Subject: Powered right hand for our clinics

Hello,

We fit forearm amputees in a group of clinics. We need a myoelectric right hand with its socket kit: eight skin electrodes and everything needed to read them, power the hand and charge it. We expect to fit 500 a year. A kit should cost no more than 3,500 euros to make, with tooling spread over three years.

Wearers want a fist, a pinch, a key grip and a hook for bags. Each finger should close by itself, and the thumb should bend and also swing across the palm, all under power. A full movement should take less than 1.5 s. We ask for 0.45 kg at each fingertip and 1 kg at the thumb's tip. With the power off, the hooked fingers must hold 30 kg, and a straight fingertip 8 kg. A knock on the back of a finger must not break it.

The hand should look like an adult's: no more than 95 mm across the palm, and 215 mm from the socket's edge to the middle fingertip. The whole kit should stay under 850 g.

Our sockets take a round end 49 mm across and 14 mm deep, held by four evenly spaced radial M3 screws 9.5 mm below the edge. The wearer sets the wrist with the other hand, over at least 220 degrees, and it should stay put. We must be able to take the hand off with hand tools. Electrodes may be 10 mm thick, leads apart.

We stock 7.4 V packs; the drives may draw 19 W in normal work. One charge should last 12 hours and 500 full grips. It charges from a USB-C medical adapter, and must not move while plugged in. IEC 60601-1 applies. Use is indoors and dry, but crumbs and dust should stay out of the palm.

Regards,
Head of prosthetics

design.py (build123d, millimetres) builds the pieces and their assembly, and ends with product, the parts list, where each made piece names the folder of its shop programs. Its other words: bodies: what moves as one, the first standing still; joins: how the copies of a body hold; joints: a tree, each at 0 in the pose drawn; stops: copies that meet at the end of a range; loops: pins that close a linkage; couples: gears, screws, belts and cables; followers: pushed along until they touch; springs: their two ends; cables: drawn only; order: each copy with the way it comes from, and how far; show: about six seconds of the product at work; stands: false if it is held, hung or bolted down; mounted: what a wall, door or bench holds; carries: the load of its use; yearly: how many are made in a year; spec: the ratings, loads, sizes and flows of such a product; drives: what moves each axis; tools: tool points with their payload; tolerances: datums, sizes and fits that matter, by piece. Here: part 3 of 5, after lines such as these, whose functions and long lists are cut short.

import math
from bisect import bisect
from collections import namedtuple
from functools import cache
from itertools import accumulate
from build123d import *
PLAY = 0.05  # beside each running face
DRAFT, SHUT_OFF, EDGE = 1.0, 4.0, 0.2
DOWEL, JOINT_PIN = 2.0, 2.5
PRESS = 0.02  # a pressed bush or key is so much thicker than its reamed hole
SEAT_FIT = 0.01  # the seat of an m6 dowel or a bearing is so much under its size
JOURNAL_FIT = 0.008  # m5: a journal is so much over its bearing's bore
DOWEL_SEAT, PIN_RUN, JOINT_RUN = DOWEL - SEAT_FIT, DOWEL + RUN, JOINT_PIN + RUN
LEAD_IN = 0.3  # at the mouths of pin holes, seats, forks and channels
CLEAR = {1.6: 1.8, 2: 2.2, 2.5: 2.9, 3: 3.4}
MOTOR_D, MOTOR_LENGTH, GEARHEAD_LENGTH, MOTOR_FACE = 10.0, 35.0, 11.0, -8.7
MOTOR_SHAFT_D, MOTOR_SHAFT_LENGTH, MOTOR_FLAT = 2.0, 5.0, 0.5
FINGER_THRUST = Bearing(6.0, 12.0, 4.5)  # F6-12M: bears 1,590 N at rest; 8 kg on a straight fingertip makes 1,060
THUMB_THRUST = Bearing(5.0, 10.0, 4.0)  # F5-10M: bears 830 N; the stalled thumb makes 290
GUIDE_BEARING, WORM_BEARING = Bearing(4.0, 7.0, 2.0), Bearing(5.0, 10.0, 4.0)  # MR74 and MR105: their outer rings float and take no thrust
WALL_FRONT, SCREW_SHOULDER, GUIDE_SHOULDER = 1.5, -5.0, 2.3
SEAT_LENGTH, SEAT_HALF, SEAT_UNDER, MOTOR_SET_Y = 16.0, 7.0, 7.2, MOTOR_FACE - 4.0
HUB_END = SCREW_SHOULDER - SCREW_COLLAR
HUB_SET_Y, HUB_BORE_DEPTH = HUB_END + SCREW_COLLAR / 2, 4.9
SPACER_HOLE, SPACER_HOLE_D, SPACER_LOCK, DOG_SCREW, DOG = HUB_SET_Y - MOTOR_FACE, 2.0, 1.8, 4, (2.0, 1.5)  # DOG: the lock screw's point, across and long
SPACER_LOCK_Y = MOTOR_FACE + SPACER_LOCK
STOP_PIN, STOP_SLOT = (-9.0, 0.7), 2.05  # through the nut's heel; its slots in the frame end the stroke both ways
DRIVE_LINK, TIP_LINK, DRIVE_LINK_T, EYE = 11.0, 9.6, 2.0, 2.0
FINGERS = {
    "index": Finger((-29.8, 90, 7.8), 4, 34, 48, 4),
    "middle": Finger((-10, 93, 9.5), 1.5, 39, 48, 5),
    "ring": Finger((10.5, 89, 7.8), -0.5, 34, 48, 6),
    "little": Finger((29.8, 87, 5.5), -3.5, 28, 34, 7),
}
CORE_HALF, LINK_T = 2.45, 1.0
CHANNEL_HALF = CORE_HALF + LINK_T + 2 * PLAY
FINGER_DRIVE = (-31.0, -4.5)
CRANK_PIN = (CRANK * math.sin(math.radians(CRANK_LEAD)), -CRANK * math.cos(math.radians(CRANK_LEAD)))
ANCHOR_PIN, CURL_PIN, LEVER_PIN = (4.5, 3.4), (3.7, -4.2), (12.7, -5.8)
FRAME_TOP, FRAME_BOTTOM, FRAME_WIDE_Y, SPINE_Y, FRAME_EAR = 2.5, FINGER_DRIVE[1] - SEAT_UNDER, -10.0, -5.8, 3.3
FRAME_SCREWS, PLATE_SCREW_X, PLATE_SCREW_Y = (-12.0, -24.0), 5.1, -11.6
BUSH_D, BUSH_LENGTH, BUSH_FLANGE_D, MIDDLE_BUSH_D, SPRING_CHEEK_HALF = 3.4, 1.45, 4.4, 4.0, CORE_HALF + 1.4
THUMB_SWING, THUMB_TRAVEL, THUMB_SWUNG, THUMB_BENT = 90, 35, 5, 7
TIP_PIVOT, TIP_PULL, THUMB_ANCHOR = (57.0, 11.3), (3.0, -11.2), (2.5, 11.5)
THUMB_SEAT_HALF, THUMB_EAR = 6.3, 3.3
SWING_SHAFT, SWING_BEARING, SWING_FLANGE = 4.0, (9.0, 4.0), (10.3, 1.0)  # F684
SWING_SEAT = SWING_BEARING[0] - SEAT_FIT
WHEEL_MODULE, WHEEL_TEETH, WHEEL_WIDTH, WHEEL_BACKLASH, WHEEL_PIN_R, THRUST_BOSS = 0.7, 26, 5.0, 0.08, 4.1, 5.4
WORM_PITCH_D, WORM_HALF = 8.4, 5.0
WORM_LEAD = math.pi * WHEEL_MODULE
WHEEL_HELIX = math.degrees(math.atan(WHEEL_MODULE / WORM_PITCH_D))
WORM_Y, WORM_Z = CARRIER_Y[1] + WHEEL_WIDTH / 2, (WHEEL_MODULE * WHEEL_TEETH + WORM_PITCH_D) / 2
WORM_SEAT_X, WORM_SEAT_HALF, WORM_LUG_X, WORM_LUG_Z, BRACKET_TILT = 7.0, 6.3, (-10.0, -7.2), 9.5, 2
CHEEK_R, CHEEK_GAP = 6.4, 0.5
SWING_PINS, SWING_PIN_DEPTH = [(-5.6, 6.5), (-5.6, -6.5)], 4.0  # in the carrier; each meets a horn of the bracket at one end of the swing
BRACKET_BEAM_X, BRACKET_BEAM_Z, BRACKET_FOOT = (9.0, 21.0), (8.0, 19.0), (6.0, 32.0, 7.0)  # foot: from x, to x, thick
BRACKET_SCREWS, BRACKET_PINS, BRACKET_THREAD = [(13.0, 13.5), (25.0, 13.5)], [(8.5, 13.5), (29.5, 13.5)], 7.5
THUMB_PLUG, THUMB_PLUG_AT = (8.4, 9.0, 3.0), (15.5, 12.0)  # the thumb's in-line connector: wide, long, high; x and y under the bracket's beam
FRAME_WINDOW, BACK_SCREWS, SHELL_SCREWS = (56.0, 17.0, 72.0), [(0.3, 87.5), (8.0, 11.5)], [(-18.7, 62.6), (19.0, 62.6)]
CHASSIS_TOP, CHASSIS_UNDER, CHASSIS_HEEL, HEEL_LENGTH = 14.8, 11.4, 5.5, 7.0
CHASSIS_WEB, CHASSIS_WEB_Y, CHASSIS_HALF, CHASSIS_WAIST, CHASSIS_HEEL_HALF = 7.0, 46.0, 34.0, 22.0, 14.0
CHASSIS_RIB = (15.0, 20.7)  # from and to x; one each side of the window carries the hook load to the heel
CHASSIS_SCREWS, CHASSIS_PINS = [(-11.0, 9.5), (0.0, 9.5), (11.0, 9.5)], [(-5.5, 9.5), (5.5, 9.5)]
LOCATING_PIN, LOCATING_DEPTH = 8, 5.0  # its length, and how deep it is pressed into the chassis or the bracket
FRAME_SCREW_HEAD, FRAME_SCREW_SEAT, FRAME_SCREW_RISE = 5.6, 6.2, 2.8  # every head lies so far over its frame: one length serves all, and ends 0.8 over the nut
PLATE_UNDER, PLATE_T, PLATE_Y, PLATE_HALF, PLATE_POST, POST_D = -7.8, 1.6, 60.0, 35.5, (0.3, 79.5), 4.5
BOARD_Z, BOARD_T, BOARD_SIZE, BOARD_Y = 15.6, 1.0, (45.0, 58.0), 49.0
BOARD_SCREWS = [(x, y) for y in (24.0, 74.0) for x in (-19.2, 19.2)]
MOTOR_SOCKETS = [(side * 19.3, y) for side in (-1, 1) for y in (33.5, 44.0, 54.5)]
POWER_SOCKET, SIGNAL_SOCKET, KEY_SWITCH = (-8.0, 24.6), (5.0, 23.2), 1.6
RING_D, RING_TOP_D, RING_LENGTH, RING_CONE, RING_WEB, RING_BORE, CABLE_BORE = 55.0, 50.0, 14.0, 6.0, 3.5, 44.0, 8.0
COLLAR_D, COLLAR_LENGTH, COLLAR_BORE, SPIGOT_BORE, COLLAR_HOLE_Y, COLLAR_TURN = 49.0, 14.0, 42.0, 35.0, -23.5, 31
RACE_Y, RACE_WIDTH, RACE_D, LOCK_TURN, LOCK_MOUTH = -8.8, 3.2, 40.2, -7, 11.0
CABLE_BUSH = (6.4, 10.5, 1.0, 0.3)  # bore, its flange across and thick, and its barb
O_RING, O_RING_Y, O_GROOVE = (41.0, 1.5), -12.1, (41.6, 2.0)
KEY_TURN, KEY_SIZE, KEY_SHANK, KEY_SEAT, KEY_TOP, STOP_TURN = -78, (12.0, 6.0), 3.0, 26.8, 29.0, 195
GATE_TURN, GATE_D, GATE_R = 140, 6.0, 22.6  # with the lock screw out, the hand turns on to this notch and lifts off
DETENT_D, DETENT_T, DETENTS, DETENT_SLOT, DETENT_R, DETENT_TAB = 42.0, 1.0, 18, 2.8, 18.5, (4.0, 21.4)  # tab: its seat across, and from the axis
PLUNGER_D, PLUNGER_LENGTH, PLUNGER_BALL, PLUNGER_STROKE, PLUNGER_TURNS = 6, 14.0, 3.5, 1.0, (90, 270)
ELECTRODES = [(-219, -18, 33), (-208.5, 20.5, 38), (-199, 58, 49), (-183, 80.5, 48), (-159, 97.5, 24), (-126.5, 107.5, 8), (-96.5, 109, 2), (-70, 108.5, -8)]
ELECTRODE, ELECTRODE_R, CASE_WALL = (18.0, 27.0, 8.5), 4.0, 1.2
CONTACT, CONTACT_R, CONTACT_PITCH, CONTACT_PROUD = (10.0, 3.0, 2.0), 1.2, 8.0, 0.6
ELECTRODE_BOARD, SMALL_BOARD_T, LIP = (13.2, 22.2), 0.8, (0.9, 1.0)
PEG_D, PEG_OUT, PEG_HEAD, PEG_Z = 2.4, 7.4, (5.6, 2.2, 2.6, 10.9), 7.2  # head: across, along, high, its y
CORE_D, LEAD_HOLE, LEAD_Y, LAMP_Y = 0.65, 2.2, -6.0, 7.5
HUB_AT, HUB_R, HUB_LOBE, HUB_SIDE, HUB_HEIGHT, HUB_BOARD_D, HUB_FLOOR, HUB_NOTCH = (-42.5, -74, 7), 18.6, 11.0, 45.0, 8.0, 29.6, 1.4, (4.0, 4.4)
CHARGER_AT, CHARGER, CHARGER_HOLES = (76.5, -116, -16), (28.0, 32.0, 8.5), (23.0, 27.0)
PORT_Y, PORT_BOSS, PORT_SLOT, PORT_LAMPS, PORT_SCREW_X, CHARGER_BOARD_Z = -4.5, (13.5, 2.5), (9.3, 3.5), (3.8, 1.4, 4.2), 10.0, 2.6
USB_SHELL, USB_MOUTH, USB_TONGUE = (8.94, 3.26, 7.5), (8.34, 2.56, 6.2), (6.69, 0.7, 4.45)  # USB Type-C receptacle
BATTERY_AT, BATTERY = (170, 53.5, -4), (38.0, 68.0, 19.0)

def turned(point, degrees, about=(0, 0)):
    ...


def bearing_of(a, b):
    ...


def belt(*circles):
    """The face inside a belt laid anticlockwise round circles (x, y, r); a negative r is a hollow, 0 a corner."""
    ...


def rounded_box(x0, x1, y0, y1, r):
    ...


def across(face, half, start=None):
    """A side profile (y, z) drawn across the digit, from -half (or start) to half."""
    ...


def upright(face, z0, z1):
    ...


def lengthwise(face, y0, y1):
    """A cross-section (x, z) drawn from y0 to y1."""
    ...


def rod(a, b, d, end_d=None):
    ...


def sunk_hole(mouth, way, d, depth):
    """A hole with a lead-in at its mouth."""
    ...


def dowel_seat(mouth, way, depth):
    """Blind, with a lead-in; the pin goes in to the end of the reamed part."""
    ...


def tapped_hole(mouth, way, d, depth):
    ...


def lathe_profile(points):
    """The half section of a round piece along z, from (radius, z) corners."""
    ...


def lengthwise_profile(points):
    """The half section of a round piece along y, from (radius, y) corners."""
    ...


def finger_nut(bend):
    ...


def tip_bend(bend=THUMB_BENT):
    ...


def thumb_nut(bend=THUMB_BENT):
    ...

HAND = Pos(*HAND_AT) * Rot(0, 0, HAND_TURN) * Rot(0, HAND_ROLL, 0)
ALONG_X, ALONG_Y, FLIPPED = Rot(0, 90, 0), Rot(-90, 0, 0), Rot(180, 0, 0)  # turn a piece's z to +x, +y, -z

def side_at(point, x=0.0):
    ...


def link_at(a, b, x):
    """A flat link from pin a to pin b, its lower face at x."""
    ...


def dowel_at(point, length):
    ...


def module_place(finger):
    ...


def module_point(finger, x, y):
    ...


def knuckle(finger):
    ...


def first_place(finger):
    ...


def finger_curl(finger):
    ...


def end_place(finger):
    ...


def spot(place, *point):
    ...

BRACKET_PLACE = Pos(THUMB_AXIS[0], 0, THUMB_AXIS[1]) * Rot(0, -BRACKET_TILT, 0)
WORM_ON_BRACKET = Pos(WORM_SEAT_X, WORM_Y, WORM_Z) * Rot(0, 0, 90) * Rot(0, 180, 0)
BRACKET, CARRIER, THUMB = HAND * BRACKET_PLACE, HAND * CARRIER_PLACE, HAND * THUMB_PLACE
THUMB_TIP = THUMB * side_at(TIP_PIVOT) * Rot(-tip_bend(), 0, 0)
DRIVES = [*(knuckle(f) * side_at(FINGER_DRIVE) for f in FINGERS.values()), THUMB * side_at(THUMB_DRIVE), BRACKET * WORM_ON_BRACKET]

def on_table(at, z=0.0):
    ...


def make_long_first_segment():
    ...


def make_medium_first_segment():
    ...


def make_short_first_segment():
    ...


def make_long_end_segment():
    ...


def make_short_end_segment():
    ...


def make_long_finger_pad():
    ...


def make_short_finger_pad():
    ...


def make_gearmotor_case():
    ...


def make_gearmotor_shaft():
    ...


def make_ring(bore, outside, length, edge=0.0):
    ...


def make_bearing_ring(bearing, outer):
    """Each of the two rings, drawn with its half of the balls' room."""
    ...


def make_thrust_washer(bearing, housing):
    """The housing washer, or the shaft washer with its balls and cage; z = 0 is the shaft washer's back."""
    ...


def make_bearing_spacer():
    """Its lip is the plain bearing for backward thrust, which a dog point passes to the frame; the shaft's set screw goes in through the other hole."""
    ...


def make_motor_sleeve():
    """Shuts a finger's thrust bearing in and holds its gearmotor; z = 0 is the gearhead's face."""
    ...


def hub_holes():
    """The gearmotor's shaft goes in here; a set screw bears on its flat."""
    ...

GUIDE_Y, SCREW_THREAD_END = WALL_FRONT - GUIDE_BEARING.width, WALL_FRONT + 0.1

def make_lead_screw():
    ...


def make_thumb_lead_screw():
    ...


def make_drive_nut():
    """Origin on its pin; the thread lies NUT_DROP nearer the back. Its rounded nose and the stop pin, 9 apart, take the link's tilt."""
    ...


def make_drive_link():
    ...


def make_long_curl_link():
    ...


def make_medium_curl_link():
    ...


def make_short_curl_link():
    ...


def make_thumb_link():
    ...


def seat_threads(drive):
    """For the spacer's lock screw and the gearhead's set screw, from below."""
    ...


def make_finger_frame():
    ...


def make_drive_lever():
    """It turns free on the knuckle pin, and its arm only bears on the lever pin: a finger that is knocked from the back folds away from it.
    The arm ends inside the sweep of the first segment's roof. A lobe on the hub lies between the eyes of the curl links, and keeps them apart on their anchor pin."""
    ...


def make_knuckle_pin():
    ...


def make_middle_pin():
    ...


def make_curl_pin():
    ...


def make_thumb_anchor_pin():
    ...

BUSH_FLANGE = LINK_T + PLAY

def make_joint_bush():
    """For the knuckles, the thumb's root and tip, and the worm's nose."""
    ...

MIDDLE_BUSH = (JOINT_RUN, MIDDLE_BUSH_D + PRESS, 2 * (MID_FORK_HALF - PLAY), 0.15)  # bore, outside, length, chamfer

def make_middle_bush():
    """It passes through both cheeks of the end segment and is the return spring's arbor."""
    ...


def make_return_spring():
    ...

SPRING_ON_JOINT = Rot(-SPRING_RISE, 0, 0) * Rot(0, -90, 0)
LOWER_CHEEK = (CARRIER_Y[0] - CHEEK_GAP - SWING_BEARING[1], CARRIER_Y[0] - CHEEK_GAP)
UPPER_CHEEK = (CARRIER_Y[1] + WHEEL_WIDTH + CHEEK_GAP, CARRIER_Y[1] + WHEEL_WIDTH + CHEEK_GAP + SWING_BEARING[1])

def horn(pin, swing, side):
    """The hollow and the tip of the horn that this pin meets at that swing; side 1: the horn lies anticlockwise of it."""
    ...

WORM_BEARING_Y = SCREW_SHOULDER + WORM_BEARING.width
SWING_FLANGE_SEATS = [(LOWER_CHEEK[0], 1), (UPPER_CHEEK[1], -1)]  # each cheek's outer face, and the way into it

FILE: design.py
def make_thumb_bracket():
    (x0, x1), (z0, z1), end, top = BRACKET_BEAM_X, BRACKET_BEAM_Z, UPPER_CHEEK[1], WORM_Z + SEAT_UNDER
    seat_front, seat_back, lug = WORM_SEAT_X - WORM_BEARING_Y, WORM_SEAT_X + SEAT_LENGTH, WORM_LUG_X[0]
    with BuildPart() as bracket:
        with Locations((x0, 0, z0)):
            Box(x1 - x0, end, z1 - z0, align=Align.MIN)
        with Locations((BRACKET_FOOT[0], 0, z0)):
            Box(BRACKET_FOOT[1] - BRACKET_FOOT[0], BRACKET_FOOT[2], z1 - z0, align=Align.MIN)
        with Locations((seat_front, WORM_Y - WORM_SEAT_HALF, WORM_Z - WORM_SEAT_HALF)):
            Box(seat_back - seat_front, end - WORM_Y + WORM_SEAT_HALF, WORM_SEAT_HALF + SEAT_UNDER, align=Align.MIN)
        with Locations((lug, WORM_Y - 3.5, WORM_LUG_Z)):
            Box(WORM_LUG_X[1] - lug, end - WORM_Y + 3.5, top - WORM_LUG_Z, align=Align.MIN)
        add(lengthwise(belt((0, 0, CHEEK_R), *horn(SWING_PINS[1], THUMB_SWING, 1), (13.5, 0.5, -5), (x1, z0, 0), (x1, z1, 0), (BRACKET_FOOT[0], z1, 0), *horn(SWING_PINS[0], 0, -1)), *LOWER_CHEEK))
        add(lengthwise(belt((0, 0, CHEEK_R), (CHEEK_R + 3.2, WORM_Z - WORM_SEAT_HALF - 3.2, -3.2), (12, WORM_Z - WORM_SEAT_HALF, 0), (12, top, 0), (lug, top, 0), (lug, WORM_LUG_Z, 0), (-CHEEK_R - 3.2, WORM_LUG_Z - 3.2, -3.2)), *UPPER_CHEEK))
        add([sunk_hole((seat_back, WORM_Y, WORM_Z), (-1, 0, 0), MOTOR_D, seat_back - WORM_LUG_X[1]), rod((0, WORM_Y, WORM_Z), (lug, WORM_Y, WORM_Z), BUSH_D)], mode=Mode.SUBTRACT)
        add(rod((0, 0, 0), (0, end, 0), SWING_SEAT), mode=Mode.SUBTRACT)
        for y, into in SWING_FLANGE_SEATS:  # each bearing is pressed in to its flange
            floor = y + into * SWING_FLANGE[1]
            add([rod((0, y, 0), (0, floor, 0), SWING_FLANGE[0] + 0.1), rod((0, floor, 0), (0, floor + into * LEAD_IN, 0), SWING_SEAT + 2 * LEAD_IN, SWING_SEAT)], mode=Mode.SUBTRACT)
        add([tapped_hole((x, 0, z), (0, 1, 0), 3, BRACKET_THREAD) for x, z in BRACKET_SCREWS], mode=Mode.SUBTRACT)
        add([cut for x, z in BRACKET_PINS for cut in dowel_seat((x, 0, z), (0, 1, 0), LOCATING_DEPTH)], mode=Mode.SUBTRACT)
        add([hole.moved(WORM_ON_BRACKET) for hole in seat_threads((0, 0))], mode=Mode.SUBTRACT)
    return bracket.part


def make_swing_bearing_outer():
    """z = 0 is its flanged face."""
    with BuildPart() as ring:
        add([make_ring(6.0, *SWING_BEARING, 0.15), make_ring(6.0, *SWING_FLANGE)])
    return ring.part


WORM_TIP_R, WORM_ROOT_R = WORM_PITCH_D / 2 + WHEEL_MODULE, WORM_PITCH_D / 2 - 1.25 * WHEEL_MODULE
WORM_SHOULDER = WORM_SEAT_X - WORM_LUG_X[1] - BUSH_FLANGE - PLAY
WORM_END, WORM_CORE_R, WORM_JOURNAL = WORM_SHOULDER + 3.0, WORM_ROOT_R - 0.05, WORM_BEARING.bore + JOURNAL_FIT
WORM_GAP = WORM_LEAD / 2 - 2.5 * WHEEL_MODULE * math.tan(math.radians(20))  # across the root
WORM_OUTLINE = [(JOINT_PIN / 2 - LEAD_IN, WORM_END), (JOINT_PIN / 2, WORM_END - LEAD_IN), (JOINT_PIN / 2, WORM_SHOULDER), (WORM_CORE_R, WORM_SHOULDER), (WORM_CORE_R, WORM_SEAT_X + WORM_HALF + 0.8),
                (WORM_TIP_R, WORM_SEAT_X + WORM_HALF - 0.8), (WORM_TIP_R, WORM_SEAT_X - WORM_HALF + 0.8), (WORM_CORE_R, WORM_SEAT_X - WORM_HALF - 0.8), (WORM_CORE_R, WORM_BEARING_Y),
                (WORM_JOURNAL / 2, WORM_BEARING_Y), (WORM_JOURNAL / 2, HUB_END + LEAD_IN), (WORM_JOURNAL / 2 - LEAD_IN, HUB_END)]


def make_worm():
    """Right-handed, one start; a groove faces the wheel at its middle."""
    out = WORM_TIP_R + 0.1
    wide = WORM_GAP / 2 + (out - WORM_ROOT_R) * math.tan(math.radians(20))
    section = lathe_profile([(WORM_ROOT_R, -WORM_GAP / 2), (out, -wide), (out, wide), (WORM_ROOT_R, WORM_GAP / 2)])
    groove = Solid.sweep(section, Wire([Edge.make_helix(WORM_LEAD, WORM_LEAD, WORM_PITCH_D / 2)]), is_frenet=True)
    with BuildPart() as worm:
        revolve(lengthwise_profile([(0, WORM_END), *WORM_OUTLINE, (0, HUB_END)]), Axis.Y)
        for k in range(-3, 3):
            add(groove.moved(Pos(0, WORM_SEAT_X + k * WORM_LEAD, 0) * ALONG_Y * Rot(0, 0, -90)), mode=Mode.SUBTRACT)
        add(hub_holes(), mode=Mode.SUBTRACT)
    return worm.part


def wheel_outline():
    pitch = WHEEL_MODULE * WHEEL_TEETH / 2
    base, tip, root = pitch * math.cos(math.radians(20)), pitch + WHEEL_MODULE, pitch - 1.25 * WHEEL_MODULE
    involute = lambda r: math.tan(math.acos(base / r)) - math.acos(base / r)
    half = lambda r: math.degrees((WORM_LEAD / 2 - WHEEL_BACKLASH) / 2 / pitch + involute(pitch) - involute(max(r, base)))
    flank = [root, pitch - 0.3, pitch + 0.1, tip]
    edges = []
    for k in range(WHEEL_TEETH):
        at = lambda r, side, k=k: turned((r, 0), 360 * k / WHEEL_TEETH + side * half(r))
        edges += [Edge.make_spline([at(r, -1) for r in flank]), Edge.make_line(at(tip, -1), at(tip, 1)), Edge.make_spline([at(r, 1) for r in flank[::-1]]), Edge.make_line(at(root, 1), at(root, -1, k + 1))]
    return Face(Wire(edges))


WHEEL_TWIST = math.degrees(WHEEL_WIDTH * math.tan(math.radians(WHEEL_HELIX)) / (WHEEL_MODULE * WHEEL_TEETH / 2))


def make_worm_wheel():
    """Along z; its pins are in line with a tooth at mid width."""
    # Hobbed straight through, and run in against its worm until the flanks bed; it has no throat
    with BuildPart() as wheel:
        add(Solid.extrude_linear_with_rotation(wheel_outline(), (0, 0, 0), (0, 0, WHEEL_WIDTH), WHEEL_TWIST))
        add(rod((0, 0, WHEEL_WIDTH), (0, 0, WHEEL_WIDTH + CHEEK_GAP - PLAY), THRUST_BOSS))
        Hole((SWING_SHAFT + SEAT_FIT) / 2)
        add([sunk_hole((*turned((side * WHEEL_PIN_R, 0), WHEEL_TWIST / 2), WHEEL_WIDTH), (0, 0, -1), DOWEL_SEAT, WHEEL_WIDTH) & Solid.make_cylinder(20, WHEEL_WIDTH) for side in (1, -1)], mode=Mode.SUBTRACT)
    return wheel.part


# Chassis and knuckle plate


def countersink(at, d, head, down=1):
    """A 90 degree seat for a head of that diameter, from the face at that point."""
    x, y, z = at
    return [rod(at, (x, y, z - down * head / 2 + down * 0.1), head, 0.2), rod(at, (x, y, z - down * 20), CLEAR[d])]


CHASSIS_WINDOW, BOARD_THREAD = (-10.0, 10.0, 15.0, 42.0), 3.6
FRAME_SCREWS_AT = [(*module_point(f, 0, y), f.knuckle[2] + FRAME_TOP + FRAME_SCREW_RISE) for f in FINGERS.values() for y in FRAME_SCREWS]


def chassis_outline():
    (x, y), half, waist, heel = BACK_SCREWS[0], CHASSIS_HALF, CHASSIS_WAIST, CHASSIS_HEEL_HALF
    return belt((heel, 0, 0), (waist - 4, 15.5, 4), (waist + 4, 40, -4), (half - 5.5, 50, 3), (half - 3, 76, 3), (x + 5.6, 86.5, -3.2), (x, y, 2.4), (x - 5.6, 88.6, -3.2),
                (-14, 82.5, 3), (3 - half, 79.5, 3), (5.5 - half, 50, 3), (-waist - 4, 40, -4), (4 - waist, 15.5, 4), (-heel, 0, 0))


def make_chassis():
    with BuildPart() as chassis:
        extrude(Plane.XY.offset(CHASSIS_HEEL) * chassis_outline(), CHASSIS_TOP - CHASSIS_HEEL, dir=(0, 0, 1))
        for y0, y1, z in ((HEEL_LENGTH, 100, CHASSIS_WEB), (83, 100, CHASSIS_UNDER)):
            with Locations((0, y0, z)):
                Box(100, y1 - y0, 20, align=(Align.CENTER, Align.MIN, Align.MAX), mode=Mode.SUBTRACT)
        inner, outer = CHASSIS_RIB
        for x0, x1, y0 in ((-inner, inner, HEEL_LENGTH), (outer, 60, 0), (-60, -outer, 0)):
            add(upright(rounded_box(x0, x1, y0, CHASSIS_WEB_Y, 3.2), 0, CHASSIS_UNDER), mode=Mode.SUBTRACT)
        for name, finger in FINGERS.items():  # a groove locates each finger's frame
            x0, x1 = -SEAT_HALF - PLAY - 9 * (name == "index"), SEAT_HALF + PLAY + 9 * (name == "little")
            add(upright(rounded_box(x0, x1, FINGER_DRIVE[0] - SEAT_LENGTH - 4, 15, 3.2), -20, FRAME_TOP).moved(module_place(finger)), mode=Mode.SUBTRACT)
        add(upright(rounded_box(*CHASSIS_WINDOW, 4), 0, 20), mode=Mode.SUBTRACT)
        add([rod((x, y, CHASSIS_TOP), (x, y, BOARD_Z), 4.4) for x, y in BOARD_SCREWS])
        add([rod((*PLATE_POST, 0), (*PLATE_POST, 20), 2), *(tapped_hole((x, y, BOARD_Z), (0, 0, -1), 2, BOARD_THREAD) for x, y in BOARD_SCREWS)], mode=Mode.SUBTRACT)  # blind, so that the ribs stay whole
        add([rod((x, y, 0), (x, y, 20), 2.4) for x, y in BACK_SCREWS], mode=Mode.SUBTRACT)
        for at in FRAME_SCREWS_AT:
            add([*countersink(at, 2.5, FRAME_SCREW_HEAD), rod(at, (*at[:2], 20), FRAME_SCREW_SEAT)], mode=Mode.SUBTRACT)
        add([cut for x, z in CHASSIS_PINS for cut in dowel_seat((x, 0, z), (0, 1, 0), LOCATING_DEPTH)], mode=Mode.SUBTRACT)
        add([rod((x, -1, z), (x, HEEL_LENGTH + 1, z), 3) for x, z in CHASSIS_SCREWS], mode=Mode.SUBTRACT)
    return chassis.part


PLATE_SCREWS_AT = [module_point(FINGERS["index"], -PLATE_SCREW_X, PLATE_SCREW_Y), module_point(FINGERS["little"], PLATE_SCREW_X, PLATE_SCREW_Y)]
PLATE_SINKS = [(PLATE_SCREWS_AT[0], 1.6, 3.0), (PLATE_SCREWS_AT[1], 1.6, 3.0), (PLATE_POST, 2, 4.5)]  # where, screw, head
PLATE_BOSS_TOP = FINGERS["index"].knuckle[2] + FRAME_BOTTOM


def make_knuckle_plate():
    half = PLATE_HALF
    outline = belt((half - 4, PLATE_Y + 4, 4), (half - 0.5, 75, 1.5), (0.3, 79.5, 4), (0.5 - half, 79, 1.5), (4 - half, PLATE_Y + 4, 4))
    with BuildPart() as plate:
        extrude(Plane.XY.offset(PLATE_UNDER) * outline, PLATE_T, dir=(0, 0, 1))
        add([rod((x, y, PLATE_UNDER), (x, y, PLATE_BOSS_TOP), d) for (x, y), d in ((PLATE_SCREWS_AT[0], 3.4), *((at, 4.2) for at in SHELL_SCREWS))])
        for finger in FINGERS.values():
            add(upright(rounded_box(-CHANNEL_HALF + 0.2, CHANNEL_HALF - 0.2, -21, 15, 1.6), -30, 0).moved(module_place(finger)), mode=Mode.SUBTRACT)
        for at, d, head in PLATE_SINKS:
            add(countersink((*at, PLATE_UNDER), d, head, -1), mode=Mode.SUBTRACT)
        add([rod((x, y, -20), (x, y, 0), 2) for x, y in SHELL_SCREWS], mode=Mode.SUBTRACT)
    return plate.part


POST_LENGTH = CHASSIS_WEB - PLATE_UNDER - PLATE_T


def make_plate_post():
    return make_ring(CLEAR[2], POST_D, POST_LENGTH, EDGE)


def make_board(outline, thickness, holes=()):
    with BuildPart() as board:
        extrude(outline, thickness, dir=(0, 0, 1))
        for x, y, d in holes:
            with Locations((x, y)):
                Hole(d / 2)
    return board.part


def main_board_outline():
    return rounded_box(-BOARD_SIZE[0] / 2, BOARD_SIZE[0] / 2, BOARD_Y - BOARD_SIZE[1] / 2, BOARD_Y + BOARD_SIZE[1] / 2, 3)


def make_main_board():
    return make_board(main_board_outline(), BOARD_T, [(x, y, CLEAR[2]) for x, y in BOARD_SCREWS])


def make_socket(wide, deep, high):
    """A side-entry socket with its keyed plug in it; the wires leave toward -y."""
    with BuildPart() as socket:
        Box(wide, deep, high, align=(Align.CENTER, Align.CENTER, Align.MIN))
        with Locations((0, -deep / 2, 0.3)):
            Box(wide - 1, 1.6, high - 0.5, align=(Align.CENTER, Align.MAX, Align.MIN))
    return socket.part


# Wrist


def radial(turn):
    """Its z points out of the wrist, so far round from the back toward the little finger."""
    return Rot(0, turn, 0)


def under_bracket(points):
    return [(p.X, p.Z) for p in (spot(BRACKET_PLACE, x, 0, z) for x, z in points)]


RING_HOLES, RING_PINS, RING_PIN_D = [*CHASSIS_SCREWS, *under_bracket(BRACKET_SCREWS)], [*CHASSIS_PINS, *under_bracket(BRACKET_PINS)], DOWEL + 2 * SEAT_FIT
RING_OUTLINE = [(RING_TOP_D / 2, 0), (RING_D / 2, -RING_CONE), (RING_D / 2, -RING_LENGTH + 0.5), (RING_D / 2 - 0.5, -RING_LENGTH)]
RING_INSIDE = [(RING_BORE / 2 + 0.5, -RING_LENGTH), (RING_BORE / 2, -RING_LENGTH + 1), (RING_BORE / 2, -RING_WEB), (CABLE_BORE / 2, -RING_WEB), (CABLE_BORE / 2, 0)]
LOCK_Z, LOCK_LENGTH, LOCK_THREAD, LOCK_COUNTERBORE, LOCK_HOLE, LOCK_SUNK = RING_BORE / 2 - 0.3, 20, 3.6, 5.0, 3.1, 3.3  # the lock screw's plain shank lies in the collar's groove

LOCK_NUT_X = LOCK_MOUTH - LOCK_SUNK - LOCK_LENGTH + LOCK_THREAD


def make_wrist_ring():
    with BuildPart() as ring:
        revolve(lengthwise_profile([*RING_OUTLINE, *RING_INSIDE]), Axis.Y)
        add([rod((x, 1, z), (x, -RING_WEB - 1, z), CLEAR[3]) for x, z in RING_HOLES], mode=Mode.SUBTRACT)
        add([sunk_hole((x, 0, z), (0, -1, 0), RING_PIN_D, RING_WEB + 1) for x, z in RING_PINS], mode=Mode.SUBTRACT)
        add([rod((0, 1, DETENT_R), (0, -RING_WEB, DETENT_R), PLUNGER_D).moved(radial(turn)) for turn in PLUNGER_TURNS], mode=Mode.SUBTRACT)
        lock = [rod((LOCK_MOUTH, RACE_Y, LOCK_Z), (30, RACE_Y, LOCK_Z), LOCK_COUNTERBORE), rod((LOCK_NUT_X, RACE_Y, LOCK_Z), (30, RACE_Y, LOCK_Z), LOCK_HOLE),
                tapped_hole((LOCK_NUT_X, RACE_Y, LOCK_Z), (-1, 0, 0), 3, LOCK_THREAD + 0.8)]
        add([hole.moved(radial(LOCK_TURN)) for hole in lock], mode=Mode.SUBTRACT)
        seat = upright(rounded_box(-15, 15, RACE_Y - KEY_SIZE[1] / 2 - PLAY, RACE_Y + KEY_SIZE[1] / 2 + PLAY, 0.1), KEY_SEAT, 35)
        add([cut.moved(radial(KEY_TURN)) for cut in (seat, rod((0, RACE_Y, 20), (0, RACE_Y, 30), KEY_SHANK))], mode=Mode.SUBTRACT)
    return ring.part


def make_lock_screw():
    """Origin at its slotted end."""
    with BuildPart() as screw:
        add(rod((0, 0, 0), (0, 0, -LOCK_LENGTH), 3))
        chamfer(screw.edges().filter_by(GeomType.CIRCLE), 0.35)
        Box(0.5, 4, 2, mode=Mode.SUBTRACT)
    return screw.part


def make_cable_bush():
    """Slit, so that its barb springs through the ring's web."""
    (bore, flange, thick, barb), r = CABLE_BUSH, (CABLE_BORE - 0.1) / 2
    with BuildPart() as bush:
        revolve(lengthwise_profile([(bore / 2, 1.3), (r - 0.1, 1.3), (CABLE_BORE / 2 + barb, PLAY), (r, PLAY), (r, -RING_WEB), (flange / 2, -RING_WEB), (flange / 2, -RING_WEB - thick), (bore / 2, -RING_WEB - thick)]), Axis.Y)
        fillet([e for e in bush.edges().filter_by(GeomType.CIRCLE) if e.radius < bore / 2 + 0.01], 0.3)
        for turn in (45, -45):
            with Locations(Pos(0, -RING_WEB, 0) * radial(turn)):
                Box(1.2, 6, flange, align=(Align.CENTER, Align.MIN, Align.CENTER), mode=Mode.SUBTRACT)
    return bush.part


def make_wrist_key():
    """Its shank runs in the collar's groove and is one of the wrist's stops."""
    with BuildPart() as key:
        with BuildSketch(Plane.XY.offset(KEY_SEAT)):
            RectangleRounded(*KEY_SIZE, 1.0)
        extrude(amount=KEY_TOP - KEY_SEAT)
        add(rod((0, 0, RACE_D / 2 + 0.2), (0, 0, KEY_SEAT + 1), KEY_SHANK + PRESS))
    return key.part


COLLAR_END, SPIGOT_R, DETENT_Y = -RING_LENGTH - COLLAR_LENGTH, (RING_BORE - 0.06) / 2, -RING_WEB - DETENT_T - 0.15
COLLAR_OUTLINE = [(SPIGOT_R - 0.5, -RING_WEB - PLAY), (SPIGOT_R, -RING_WEB - PLAY - 0.5), (SPIGOT_R, -RING_LENGTH - PLAY), (COLLAR_D / 2, -RING_LENGTH - PLAY), (COLLAR_D / 2, COLLAR_END + 0.6), (COLLAR_D / 2 - 0.6, COLLAR_END)]
COLLAR_INSIDE = [(COLLAR_BORE / 2 + 0.5, COLLAR_END), (COLLAR_BORE / 2, COLLAR_END + 0.5), (COLLAR_BORE / 2, -RING_LENGTH - 3), (SPIGOT_BORE / 2, -RING_LENGTH - 3),
                 (SPIGOT_BORE / 2, DETENT_Y), (DETENT_D / 2, DETENT_Y), (DETENT_D / 2, -RING_WEB - PLAY)]
GATE_END = RACE_Y + RACE_WIDTH / 2 - 0.2
COLLAR_GROOVES = [(RACE_Y, RACE_WIDTH, RACE_D), (O_RING_Y, O_GROOVE[1], O_GROOVE[0])]


def make_wrist_collar():
    with BuildPart() as collar:
        revolve(lengthwise_profile([*COLLAR_OUTLINE, *COLLAR_INSIDE]), Axis.Y)
        for y, width, d in COLLAR_GROOVES:
            revolve(lengthwise_profile([(d / 2, y - width / 2), (30, y - width / 2), (30, y + width / 2), (d / 2, y + width / 2)]), Axis.Y, mode=Mode.SUBTRACT)
        add([rod((0, COLLAR_HOLE_Y, 19), (0, COLLAR_HOLE_Y, 30), 3).moved(radial(COLLAR_TURN + 90 * k)) for k in range(4)], mode=Mode.SUBTRACT)  # M3 for the socket's screws
        add([rod((0, RACE_Y, 16), (0, RACE_Y, 21), 2.5).moved(radial(STOP_TURN)), rod((0, 0, GATE_R), (0, GATE_END, GATE_R), GATE_D).moved(radial(GATE_TURN))], mode=Mode.SUBTRACT)
        add(rod((0, 0, DETENT_TAB[1]), (0, DETENT_Y, DETENT_TAB[1]), DETENT_TAB[0]).moved(radial(GATE_TURN + 180)), mode=Mode.SUBTRACT)
    return collar.part


def make_detent_ring():
    """Along z, which points to the fingers; a tab opposite the gate keys it in the collar."""
    with BuildPart() as ring:
        with BuildSketch():
            Circle(DETENT_D / 2 - 0.1)
            with PolarLocations(DETENT_TAB[1] - 1, 1, GATE_TURN + 90):
                RectangleRounded(2.6, DETENT_TAB[0] - 0.3, 0.3)
            Circle(SPIGOT_BORE / 2, mode=Mode.SUBTRACT)
            with PolarLocations(DETENT_R - 1.4, DETENTS):
                SlotCenterToCenter(3, DETENT_SLOT, mode=Mode.SUBTRACT)
            with PolarLocations(GATE_R, 1, GATE_TURN - 90):
                Circle(GATE_D / 2, mode=Mode.SUBTRACT)
        extrude(amount=DETENT_T)
    return ring.part


BALL_Y = DETENT_Y + DETENT_T + math.sqrt(PLUNGER_BALL**2 - DETENT_SLOT**2) / 2


def make_plunger():
    """z = 0 is the face that its ball stands out of; its spring is not drawn."""
    with BuildPart() as plunger:
        add(make_dowel(PLUNGER_D, PLUNGER_LENGTH))
        Cylinder(PLUNGER_BALL / 2 + 0.02, 4, align=(Align.CENTER, Align.CENTER, Align.MIN), mode=Mode.SUBTRACT)
        with Locations((0, 0, PLUNGER_LENGTH)):
            Box(PLUNGER_D, 1, 3, mode=Mode.SUBTRACT)
    return plunger.part


def make_plunger_ball():
    with BuildPart() as ball:
        Sphere(PLUNGER_BALL / 2)
    return ball.part


# The socket kit


def drafted(outline, z0, z1, r=0.0):
    """A block with draft that narrows from z0 to z1; outline(inset) gives its plan, r rounds its far edge."""
    slope = math.tan(math.radians(DRAFT))
    block = Solid.make_loft([(Plane.XY.offset(z) * outline(abs(z - z0) * slope)).outer_wire() for z in (z0, z1)], ruled=True)
    return block.fillet(r, block.faces().sort_by(Axis.Z)[-1 if z1 > z0 else 0].edges()) if r else block


def box_plan(size, r, inset=0.0, at=(0, 0)):
    x, y = size[0] / 2 - inset, size[1] / 2 - inset
    return lambda more=0.0: rounded_box(at[0] - x + more, at[0] + x - more, at[1] - y + more, at[1] + y - more, max(r - inset - more, 0.2))


ELECTRODE_FLOOR = CONTACT[2]
PEG_FLOOR = ELECTRODE[2] - PEG_HEAD[2]


def electrode_outside():
    with BuildPart() as case:
        add(drafted(box_plan(ELECTRODE, ELECTRODE_R), ELECTRODE_FLOOR, ELECTRODE[2], 1.2))
        for end in (1, -1):
            with Locations((0, end * PEG_HEAD[3], PEG_FLOOR)):
                Box(PEG_HEAD[0] + 2 * PLAY, PEG_HEAD[1] + 2 * PLAY, 5, align=(Align.CENTER, Align.CENTER, Align.MIN), mode=Mode.SUBTRACT)
                with Locations((0, end * 2, 0)):
                    Box(PEG_D + 2 * PLAY, 4, 5, align=(Align.CENTER, Align.CENTER, Align.MIN), mode=Mode.SUBTRACT)
        add([rod((0, LEAD_Y, 6), (0, LEAD_Y, 10), LEAD_HOLE), rod((0, LAMP_Y, 6), (0, LAMP_Y, 10), 1.3)], mode=Mode.SUBTRACT)
    return case.part


def electrode_room():
    with BuildPart() as room:
        add(drafted(box_plan(ELECTRODE, ELECTRODE_R, CASE_WALL - 0.02), ELECTRODE_FLOOR - 1, ELECTRODE[2] - CASE_WALL))
        for end in (1, -1):
            add(drafted(box_plan((PEG_HEAD[0] + 2.2, 2 * PEG_HEAD[1] + 2), 1, at=(0, end * (PEG_HEAD[3] + 1))), 9, PEG_FLOOR - 1), mode=Mode.SUBTRACT)
    return room.part


def make_electrode_case():
    with BuildPart() as case:
        add(electrode_outside())
        add(electrode_room(), mode=Mode.SUBTRACT)
    return case.part


def make_lid(plan, z0, z1):
    """A floor with a lip that locates its case; plan(inset) gives the outline's function."""
    with BuildPart() as lid:
        add(drafted(plan(0), z1, z0))
        add(drafted(plan(CASE_WALL + 0.1), z1, z1 + LIP[1]))
        add(drafted(plan(CASE_WALL + 0.1 + LIP[0]), z1 + LIP[1] + 0.1, z1), mode=Mode.SUBTRACT)
    return lid.part


CONTACTS_Y = [-CONTACT_PITCH, 0, CONTACT_PITCH]


def make_electrode_base():
    with BuildPart() as base:
        add(make_lid(lambda inset: box_plan(ELECTRODE, ELECTRODE_R, inset), CONTACT_PROUD, ELECTRODE_FLOOR))
        add([upright(box_plan(CONTACT, CONTACT_R, -PLAY, (0, y))(), 0, ELECTRODE_FLOOR + 0.1) for y in CONTACTS_Y], mode=Mode.SUBTRACT)
    return base.part


def make_electrode_contact():
    with BuildPart() as contact:
        with BuildSketch():
            RectangleRounded(*CONTACT[:2], CONTACT_R)
        extrude(amount=CONTACT[2])
    return contact.part


def make_electrode_board():
    return make_board(box_plan(ELECTRODE_BOARD, 2)(), SMALL_BOARD_T)


def make_electrode_peg():
    """Origin in the middle of its head."""
    with BuildPart() as peg:
        Box(*PEG_HEAD[:3])
        add(rod((0, 0, 0), (0, ELECTRODE[1] / 2 + PEG_OUT - PEG_HEAD[3], 0), PEG_D))
    return peg.part


def hub_plan(inset=0.0):
    """Five lobes, with gently bowed sides between them."""
    def outline(more=0.0):
        reach, lobe = HUB_R - HUB_LOBE, HUB_LOBE - inset - more
        back = reach * math.cos(math.radians(36)) - math.sqrt((HUB_SIDE - HUB_LOBE) ** 2 - (reach * math.sin(math.radians(36))) ** 2)
        centres = [(turned((reach, 0), 72 * k), turned((back, 0), 72 * k + 36)) for k in range(5)]
        edges = []
        for k, (corner, side) in enumerate(centres):
            ends = [turned((lobe, 0), bearing_of(s, c), c) for s, c in ((centres[k - 1][1], corner), (side, corner), (side, centres[(k + 1) % 5][0]))]
            edges += [Edge.make_three_point_arc(ends[0], turned((reach + lobe, 0), 72 * k), ends[1]), Edge.make_three_point_arc(ends[1], turned((back + HUB_SIDE - inset - more, 0), 72 * k + 36), ends[2])]
        return Face(Wire(edges))
    return outline


def lead_notch(y, wide, top, low):
    """Through a case's wall along x, open to its rim; its sides lean for the mould's shut-off."""
    half, more = wide / 2, (top - low) * math.tan(math.radians(SHUT_OFF))
    return across(Face(Wire.make_polygon([(y - half - more, low), (y + half + more, low), (y + half, top), (y - half, top)])), 20, 10)


def hub_notches():
    return [lead_notch(0, *HUB_NOTCH, HUB_FLOOR - 1).rotate(Axis.Z, 36 + 72 * k) for k in range(5)]


def hub_outside():
    return drafted(hub_plan(), HUB_FLOOR, HUB_HEIGHT, 1.5)


def hub_room():
    return drafted(hub_plan(CASE_WALL - 0.02), HUB_FLOOR - 1, HUB_HEIGHT - CASE_WALL, 0.5)


def make_hub_case():
    with BuildPart() as case:
        add(hub_outside())
        add([hub_room(), *hub_notches()], mode=Mode.SUBTRACT)
    return case.part


def make_hub_base():
    return make_lid(hub_plan, 0, HUB_FLOOR)


def make_hub_board():
    return make_board(Face(Wire.make_circle(HUB_BOARD_D / 2)), SMALL_BOARD_T)


CHARGER_CORNERS = [(x * CHARGER_HOLES[0] / 2, y * CHARGER_HOLES[1] / 2) for x in (-1, 1) for y in (-1, 1)]
CHARGER_SCREWS = [(x * PORT_SCREW_X, PORT_Y + 1.5) for x in (-1, 1)]
CHARGER_LEAD_Y, CHARGER_LEAD_Z, CHARGER_WALL, CHARGER_FLOOR = 2.5, 4.6, 1.5, 1.2
CHARGER_PADS = [(10, CHARGER_LEAD_Y + 3.7), (10, CHARGER_LEAD_Y - 0.5)]  # minus, plus
CHARGER_SENSE_PADS, SENSE_RISE = [(10.4, 9.4), (8.2, 9.4)], 0.8  # thermistor, interlock: these thin cores lie in the creases of the pair
CHARGER_NOTCH, WIRE_D, WIRE_PITCH = (4.2, 2.8), 1.6, 1.7  # the notch's width, and the height that the lead's sleeve is squeezed to


def charger_outside():
    top = CHARGER[2] + PORT_BOSS[1]
    with BuildPart() as case:
        add(drafted(box_plan(CHARGER, 2), 0, CHARGER[2], 0.6))
        add(rod((0, PORT_Y, CHARGER[2]), (0, PORT_Y, top), PORT_BOSS[0], PORT_BOSS[0] - 0.4))
        add(upright(box_plan(PORT_SLOT, 1.6, at=(0, PORT_Y))(), 7, 12), mode=Mode.SUBTRACT)  # USB-C receptacle, 8.94 x 3.26 over its shell
        add([upright(box_plan(PORT_LAMPS, 0.6, at=(0, PORT_Y + end * PORT_LAMPS[2]))(), 7, 12) for end in (1, -1)], mode=Mode.SUBTRACT)
        add([rod((x, y, -0.5), (x, y, 12), CLEAR[2], CLEAR[2] + 0.25) for x, y in CHARGER_CORNERS], mode=Mode.SUBTRACT)
        add([rod((x, y, 2), (x, y, 12), 1.7, 1.85) for x, y in CHARGER_SCREWS], mode=Mode.SUBTRACT)
    return case.part


def charger_room():
    with BuildPart() as room:
        add(drafted(box_plan(CHARGER, 2, CHARGER_WALL), -1, CHARGER[2] - CHARGER_WALL))
        add(rod((0, PORT_Y, 5), (0, PORT_Y, CHARGER[2] + PORT_BOSS[1] - CHARGER_WALL), PORT_BOSS[0] - 2.6, PORT_BOSS[0] - 2.9))
        add([drafted(box_plan((6.5, 6.5), 2.2, at=(x + math.copysign(0.9, x), y + math.copysign(0.9, y))), 9, -2) for x, y in CHARGER_CORNERS], mode=Mode.SUBTRACT)
        add([drafted(box_plan((6.5, 4.4), 2.1, at=(x + math.copysign(1.05, x), y)), 9, CHARGER_BOARD_Z + SMALL_BOARD_T) for x, y in CHARGER_SCREWS], mode=Mode.SUBTRACT)
    return room.part


def charger_notch():
    return lead_notch(CHARGER_LEAD_Y, CHARGER_NOTCH[0], CHARGER_LEAD_Z + CHARGER_NOTCH[1] / 2, -1)


def make_charger_case():
    with BuildPart() as case:
        add(charger_outside())
        add([charger_room(), charger_notch()], mode=Mode.SUBTRACT)
    return case.part


def make_charger_base():
    """Shuts the board in; two ribs locate it, and a tongue presses the lead's sleeve into the notch."""
    wide, long, _ = CHARGER
    with BuildPart() as base:
        add(drafted(box_plan(CHARGER, 2), 0, -CHARGER_FLOOR))
        add([drafted(box_plan((12, LIP[0]), 0.3, at=(0, end * (long / 2 - CHARGER_WALL - 0.15 - LIP[0] / 2))), 0, LIP[1]) for end in (1, -1)])
        tongue = box_plan((CHARGER_WALL - 0.2, 2 * CHARGER_NOTCH[0]), 0.3, at=((wide - CHARGER_WALL) / 2 - 0.05, CHARGER_LEAD_Y))
        add(drafted(tongue, 0, CHARGER_LEAD_Z - CHARGER_NOTCH[1] / 2) & charger_notch().moved(Pos(0, 0, -0.8)))
        add([rod((x, y, 0.5), (x, y, -2), CLEAR[2], CLEAR[2] + 0.1) for x, y in CHARGER_CORNERS], mode=Mode.SUBTRACT)
    return base.part


def make_lead_sleeve():
    """Along x from the inside of the case's wall, where its flange lies."""
    wide, high = CHARGER_NOTCH
    with BuildPart() as sleeve:
        with BuildSketch(Plane.YZ):
            RectangleRounded(wide, high + 0.3, 0.5)
        extrude(amount=CHARGER_WALL)
        with BuildSketch(Plane.YZ), Locations((0, 0.5)):
            RectangleRounded(wide + 2, high + 0.5, 0.5)
        extrude(amount=-0.8)
        with BuildSketch(Plane.YZ):
            SlotOverall(WIRE_PITCH + WIRE_D, WIRE_D)
            SlotOverall(2 * SENSE_RISE + CORE_D, CORE_D, 90)
        extrude(amount=3, both=True, mode=Mode.SUBTRACT)
    return sleeve.part


def charger_board_outline():
    x, y, cut = CHARGER[0] / 2 - CHARGER_WALL - 0.3, CHARGER[1] / 2 - CHARGER_WALL - 0.3, 3.5
    quarter = [(x - 0.6, y - cut - 0.6, 0.6), (x - cut + 1.5, y - cut + 1.5, -1.5), (x - cut - 0.6, y - 0.6, 0.6)]
    return belt(*[(sx * a, sy * b, r) for sx, sy in ((1, 1), (-1, 1), (-1, -1), (1, -1)) for a, b, r in quarter[:: sx * sy]])


def make_charger_board():
    return make_board(charger_board_outline(), SMALL_BOARD_T, [(x, y, 2.4) for x, y in CHARGER_SCREWS])


def make_charge_port():
    """Upright on its board."""
    with BuildPart() as port:
        with BuildSketch():
            SlotOverall(*USB_SHELL[:2])
        extrude(amount=USB_SHELL[2])
        with BuildSketch(Plane.XY.offset(USB_SHELL[2])):
            SlotOverall(*USB_MOUTH[:2])
        extrude(amount=-USB_MOUTH[2], mode=Mode.SUBTRACT)
        with Locations((0, 0, USB_SHELL[2] - USB_MOUTH[2])):
            Box(*USB_TONGUE, align=(Align.CENTER, Align.CENTER, Align.MIN))
    return port.part


def make_battery():
    wide, long, high = BATTERY
    with BuildPart() as pack:
        with BuildSketch(Plane.XZ):
            with Locations((0, high / 2)):
                SlotOverall(wide, high)
        extrude(amount=long / 2, both=True)
        fillet(pack.faces().filter_by(Axis.Y).edges(), 2.5)
    return pack.part


def make_connector(wide, long, high):
    """A mated pair along y: the socket, and the plug with its latch."""
    with BuildPart() as pair:
        with Locations((0, long / 2, 0)):
            Box(wide, 0.62 * long, high, align=(Align.CENTER, Align.MAX, Align.MIN))
        with Locations((0, -long / 2, 0)):
            Box(wide - 1.6, 0.5 * long, high - 0.8, align=(Align.CENTER, Align.MIN, Align.MIN))
        fillet(pair.edges().filter_by(Axis.Z), 0.3)
        with Locations((0, 0, high - 1)):
            Box(wide / 3, 0.45 * long, 1.8, align=(Align.CENTER, Align.CENTER, Align.MIN))
    return pair.part


# Standard parts


def make_screw(kind, d, length):
    """Origin under the head (at the top of a countersunk or set screw); the shank points to -z."""
    r, tip = d / 2, 0.12 * d
    head, high = {"cap": {2: (3.8, 2), 3: (5.5, 3)}, "pan": {1.6: (3.2, 1.3), 2: (4, 1.6), 2.2: (4.2, 1.8)}, "sunk": {1.6: (3, 0.7), 2: (4.48, 1.24), 2.5: (5.6, 1.55)}, "set": {d: (d, 0)}}[kind][d]
    crown = {"cap": [(r, 0), (head / 2, 0), (head / 2, high - 0.3), (head / 2 - 0.3, high)], "pan": [(r, 0), (head / 2, 0), (head / 2, 0.45 * high), (0.3 * head, high)],
             "sunk": [(r, -high), (head / 2, 0)], "set": [(r, 0)]}[kind]
    top = crown[-1][1]
    with BuildPart() as screw:
        revolve(lathe_profile([(0, -length), (r - tip, -length), (r, tip - length), *crown, (0, top)]), Axis.Z)
        with BuildSketch(Plane.XY.offset(top)):
            if kind == "pan" or kind == "sunk" and d < 2:
                Rectangle(d, 0.25 * d)
                Rectangle(0.25 * d, d)
            else:
                RegularPolygon({"cap": 0.48, "sunk": 0.36, "set": 0.25}[kind] * d, 6)
        extrude(amount=-0.4 * d, mode=Mode.SUBTRACT)
    return screw.part


def make_dog_screw(length):
    """M3; origin at its top."""
    with BuildPart() as screw:
        add([make_screw("set", 3, length - DOG[1]), rod((0, 0, DOG[1] - length), (0, 0, -length), DOG[0])])
    return screw.part


def make_dowel(d, length):
    with BuildPart() as dowel:
        Cylinder(d / 2, length, align=(Align.CENTER, Align.CENTER, Align.MIN))
        chamfer(dowel.edges().filter_by(GeomType.CIRCLE), 0.2)
    return dowel.part


def make_o_ring():
    with BuildPart() as ring:
        Torus(O_GROOVE[0] / 2 + O_RING[1] / 2 - 0.15, O_RING[1] / 2)
    return ring.part


# Assembly. Drives 1 to 4 are the fingers', index first; 5 bends the thumb and 6 swings it.

DIGITS = list(FINGERS.values())
KNUCKLES, FIRSTS, ENDS = ([place(f) for f in DIGITS] for place in (knuckle, first_place, end_place))
NUTS = [*(k * side_at(finger_nut(f.bent)) for k, f in zip(KNUCKLES, DIGITS)), THUMB * side_at(thumb_nut())]
PULL_PIN = turned(TIP_PULL, -tip_bend(), TIP_PIVOT)
ANCHOR_ON_THUMB = turned(THUMB_ANCHOR, THUMB_BENT)
AGAINST_X = Rot(0, -90, 0)
LINK_SIDES = (CORE_HALF + PLAY, -CORE_HALF - PLAY - LINK_T)
BOARD = HAND * Pos(0, 0, BOARD_Z)
SOCKETS = [BOARD * Pos(x, y, BOARD_T) * Rot(0, 0, math.copysign(90, x)) for x, y in MOTOR_SOCKETS]
POWER_PORT, SIGNAL_PORT = (BOARD * Pos(*at, BOARD_T) for at in (POWER_SOCKET, SIGNAL_SOCKET))
LOCK, KEY, STOP = (HAND * radial(turn) * Pos(0, RACE_Y, 0) for turn in (LOCK_TURN, KEY_TURN, STOP_TURN))
PADS = [on_table(at) for at in ELECTRODES]
HUB, CHARGING, PACK = on_table(HUB_AT), on_table(CHARGER_AT, CHARGER_FLOOR), on_table(BATTERY_AT)
PLUG_SIZES = {"signal": (6.5, 10, 3.6), "power": (8.5, 19, 5.5), "battery": (11.5, 18, 6), "sense": (7, 16, 4.2)}
SOCKET_SIZES = {"motor": (8, 4.3, 2.9), "power": (12, 7.6, 2.0), "signal": (6, 4.3, 2.9)}
THUMB_PORT = BRACKET * Pos(*THUMB_PLUG_AT, BRACKET_BEAM_Z[0]) * FLIPPED * Rot(0, 0, 90)
SIDES, TIP_JOINT = (ALONG_X, AGAINST_X), THUMB * side_at(TIP_PIVOT)
SWING_BEARINGS = [BRACKET * Pos(0, y, 0) * Rot(-90 * into, 0, 0) for y, into in SWING_FLANGE_SEATS]
PLUNGERS = [HAND * radial(turn) * Pos(0, 0, DETENT_R) for turn in PLUNGER_TURNS]


def curl_links(name):
    finger = FINGERS[name]
    return [knuckle(finger) * link_at(ANCHOR_PIN, finger_curl(finger)[0], x) for x in LINK_SIDES]


def on_axis(drive, y):
    return drive * Pos(0, y, 0) * ALONG_Y


if __name__ == "__main__":
    motor_case, motor_shaft, spacer, motor_sleeve, lead_screw = make_gearmotor_case(), make_gearmotor_shaft(), make_bearing_spacer(), make_motor_sleeve(), make_lead_screw()
    inner_ring, outer_ring = make_bearing_ring(GUIDE_BEARING, False), make_bearing_ring(GUIDE_BEARING, True)
    shaft_washer, housing_washer = make_thrust_washer(FINGER_THRUST, False), make_thrust_washer(FINGER_THRUST, True)
    swing_inner, swing_outer = make_ring(SWING_SHAFT, 5.6, SWING_BEARING[1]), make_swing_bearing_outer()
    frame, nut, drive_link, lever, bush, spring = make_finger_frame(), make_drive_nut(), make_drive_link(), make_drive_lever(), make_joint_bush(), make_return_spring()
    medium_first, medium_link, long_link, short_link = make_medium_first_segment(), make_medium_curl_link(), make_long_curl_link(), make_short_curl_link()
    long_end, long_pad, thumb_link, middle_bush = make_long_end_segment(), make_long_finger_pad(), make_thumb_link(), make_middle_bush()
    knuckle_pin, middle_pin, curl_pin, anchor_pin, lever_pin = make_knuckle_pin(), make_middle_pin(), make_curl_pin(), make_thumb_anchor_pin(), make_dowel(JOINT_PIN, 12)
    dowels = {length: make_dowel(DOWEL, length) for length in (5, 6, 8, 10, 12)}
    hub_set, motor_set, pin_screw, small_sunk = make_screw("set", 1.6, 2), make_screw("set", 2, 2), make_screw("pan", 1.6, 4), make_screw("sunk", 1.6, 5)
    frame_screw, sleeve_screw, spacer_screw = make_screw("sunk", 2.5, 6), make_screw("cap", 2, 3), make_dog_screw(DOG_SCREW)
    pan, wrist_screw, back_screw, charger_screw = make_screw("pan", 2, 4), make_screw("cap", 3, 10), make_screw("pan", 2.2, 8), make_screw("pan", 2.2, 5)
    motor_socket, shell_screw, plunger, ball = make_socket(*SOCKET_SIZES["motor"]), make_screw("pan", 2, 5), make_plunger(), make_plunger_ball()
    case, base, contact, pad_board, peg = make_electrode_case(), make_electrode_base(), make_electrode_contact(), make_electrode_board(), make_electrode_peg()
    assembly = Compound(children=[
        HAND * make_wrist_collar(),  # Wrist collar-1
        HAND * Pos(0, O_RING_Y, 0) * ALONG_Y * make_o_ring(),  # Friction ring-1
        on_axis(HAND, DETENT_Y) * make_detent_ring(),  # Detent ring-1
        STOP * Pos(0, 0, SPIGOT_R - 0.2) * make_screw("set", 2.5, 4),  # Wrist stop-1
        HAND * make_wrist_ring(),  # Wrist ring-1
        *[on_axis(at, PLAY - RING_WEB) * plunger for at in PLUNGERS],  # Plunger
        *[on_axis(at, BALL_Y) * ball for at in PLUNGERS],  # Plunger ball
        KEY * make_wrist_key(),  # Wrist key-1
        LOCK * Pos(LOCK_MOUTH - LOCK_SUNK, 0, LOCK_Z) * ALONG_X * make_lock_screw(),  # Wrist lock screw-1
        HAND * make_cable_bush(),  # Cable bush-1
        *[HAND * Pos(x, -RING_WEB, z) * Rot(90, 0, 0) * wrist_screw for x, z in RING_HOLES],  # Wrist screw
        *[HAND * Pos(x, LOCATING_DEPTH - LOCATING_PIN, z) * ALONG_Y * dowels[LOCATING_PIN] for x, z in RING_PINS],  # Locating pin
        HAND * make_chassis(),  # Chassis-1
        *[at * frame for at in KNUCKLES],  # Finger frame
        *[HAND * Pos(*at) * frame_screw for at in FRAME_SCREWS_AT],  # Frame screw
        *[at * motor_case for at in DRIVES[:4]],  # Gearmotor
        *[at * motor_shaft for at in DRIVES[:4]],  # Gearmotor shaft
        DRIVES[4] * motor_case,  # Thumb gearmotor-1
        DRIVES[4] * motor_shaft,  # Thumb gearmotor shaft-1
        DRIVES[5] * motor_case,  # Swing gearmotor-1
        DRIVES[5] * motor_shaft,  # Swing gearmotor shaft-1
        *[on_axis(at, MOTOR_FACE) * motor_sleeve for at in DRIVES[:4]],  # Motor sleeve
        *[on_axis(at, MOTOR_FACE) * spacer for at in DRIVES[4:]],  # Bearing spacer
        *[on_axis(at, SCREW_SHOULDER) * shaft_washer for at in DRIVES[:4]],  # Thrust bearing shaft washer
        *[on_axis(at, SCREW_SHOULDER) * housing_washer for at in DRIVES[:4]],  # Thrust bearing housing washer
        on_axis(DRIVES[4], SCREW_SHOULDER) * make_thrust_washer(THUMB_THRUST, False),  # Thumb thrust bearing shaft washer-1
        on_axis(DRIVES[4], SCREW_SHOULDER) * make_thrust_washer(THUMB_THRUST, True),  # Thumb thrust bearing housing washer-1
        *[on_axis(at, GUIDE_Y) * inner_ring for at in DRIVES[:5]],  # Drive bearing inner ring
        *[on_axis(at, GUIDE_Y) * outer_ring for at in DRIVES[:5]],  # Drive bearing outer ring
        on_axis(DRIVES[5], SCREW_SHOULDER) * make_bearing_ring(WORM_BEARING, False),  # Worm bearing inner ring-1
        on_axis(DRIVES[5], SCREW_SHOULDER) * make_bearing_ring(WORM_BEARING, True),  # Worm bearing outer ring-1
        *[at * Pos(0, HUB_SET_Y, MOTOR_FLAT + 2) * hub_set for at in DRIVES],  # Shaft set screw
        *[at * Pos(0, MOTOR_SET_Y, -MOTOR_D / 2 - 2) * FLIPPED * motor_set for at in DRIVES],  # Motor set screw
        *[at * Pos(0, SPACER_LOCK_Y, -SEAT_UNDER) * FLIPPED * sleeve_screw for at in DRIVES[:4]],  # Sleeve screw
        *[at * Pos(0, SPACER_LOCK_Y, DOG[1] - DOG_SCREW - MOTOR_D / 2) * FLIPPED * spacer_screw for at in DRIVES[4:]],  # Spacer screw
        *[at * lead_screw for at in DRIVES[:4]],  # Lead screw
        DRIVES[4] * make_thumb_lead_screw(),  # Thumb lead screw-1
        *[at * nut for at in NUTS],  # Drive nut
        *[at * dowel_at((0, 0), 6) * dowels[6] for at in NUTS],  # Nut pin
        *[at * dowel_at(STOP_PIN, 12) * dowels[12] for at in NUTS[:4]],  # Stop pin
        NUTS[4] * dowel_at(STOP_PIN, 10) * dowels[10],  # Thumb stop pin-1
        *[at * link_at(finger_nut(f.bent), turned(CRANK_PIN, -f.bent), -DRIVE_LINK_T / 2) * drive_link for at, f in zip(KNUCKLES, DIGITS)],  # Drive link
        *[at * lever for at in FIRSTS],  # Drive lever
        *[at * dowel_at(CRANK_PIN, 5) * dowels[5] for at in FIRSTS],  # Crank pin
        *[at * dowel_at(LEVER_PIN, 12) * lever_pin for at in FIRSTS],  # Lever pin
        *[at * dowel_at(ANCHOR_PIN, 10) * dowels[10] for at in KNUCKLES],  # Anchor pin
        *[FIRSTS[n] * medium_first for n in (0, 2)],  # Medium first segment
        FIRSTS[1] * make_long_first_segment(),  # Long first segment-1
        FIRSTS[3] * make_short_first_segment(),  # Short first segment-1
        *[at * medium_link for at in curl_links("index") + curl_links("ring")],  # Medium curl link
        *[at * long_link for at in curl_links("middle")],  # Long curl link
        *[at * short_link for at in curl_links("little")],  # Short curl link
        *[at * long_end for at in ENDS[:3]],  # Long end segment
        ENDS[3] * make_short_end_segment(),  # Short end segment-1
        *[at * long_pad for at in ENDS[:3]],  # Long finger pad
        ENDS[3] * make_short_finger_pad(),  # Short finger pad-1
        *[at * turn * Pos(0, 0, CHANNEL_HALF) * FLIPPED * bush for at in KNUCKLES for turn in SIDES],  # Joint bush
        *[at * turn * Pos(0, 0, half) * bush for at, half in ((THUMB, THUMB_SEAT_HALF), (THUMB_TIP, CORE_HALF)) for turn in SIDES],  # Joint bush
        BRACKET * Pos(WORM_LUG_X[1], WORM_Y, WORM_Z) * ALONG_X * bush,  # Joint bush-13
        *[at * dowel_at((0, 0), MIDDLE_BUSH[2]) * middle_bush for at in ENDS],  # Middle bush
        *[at * Pos(0, f.first, 0) * SPRING_ON_JOINT * spring for at, f in zip(FIRSTS, DIGITS)],  # Return spring
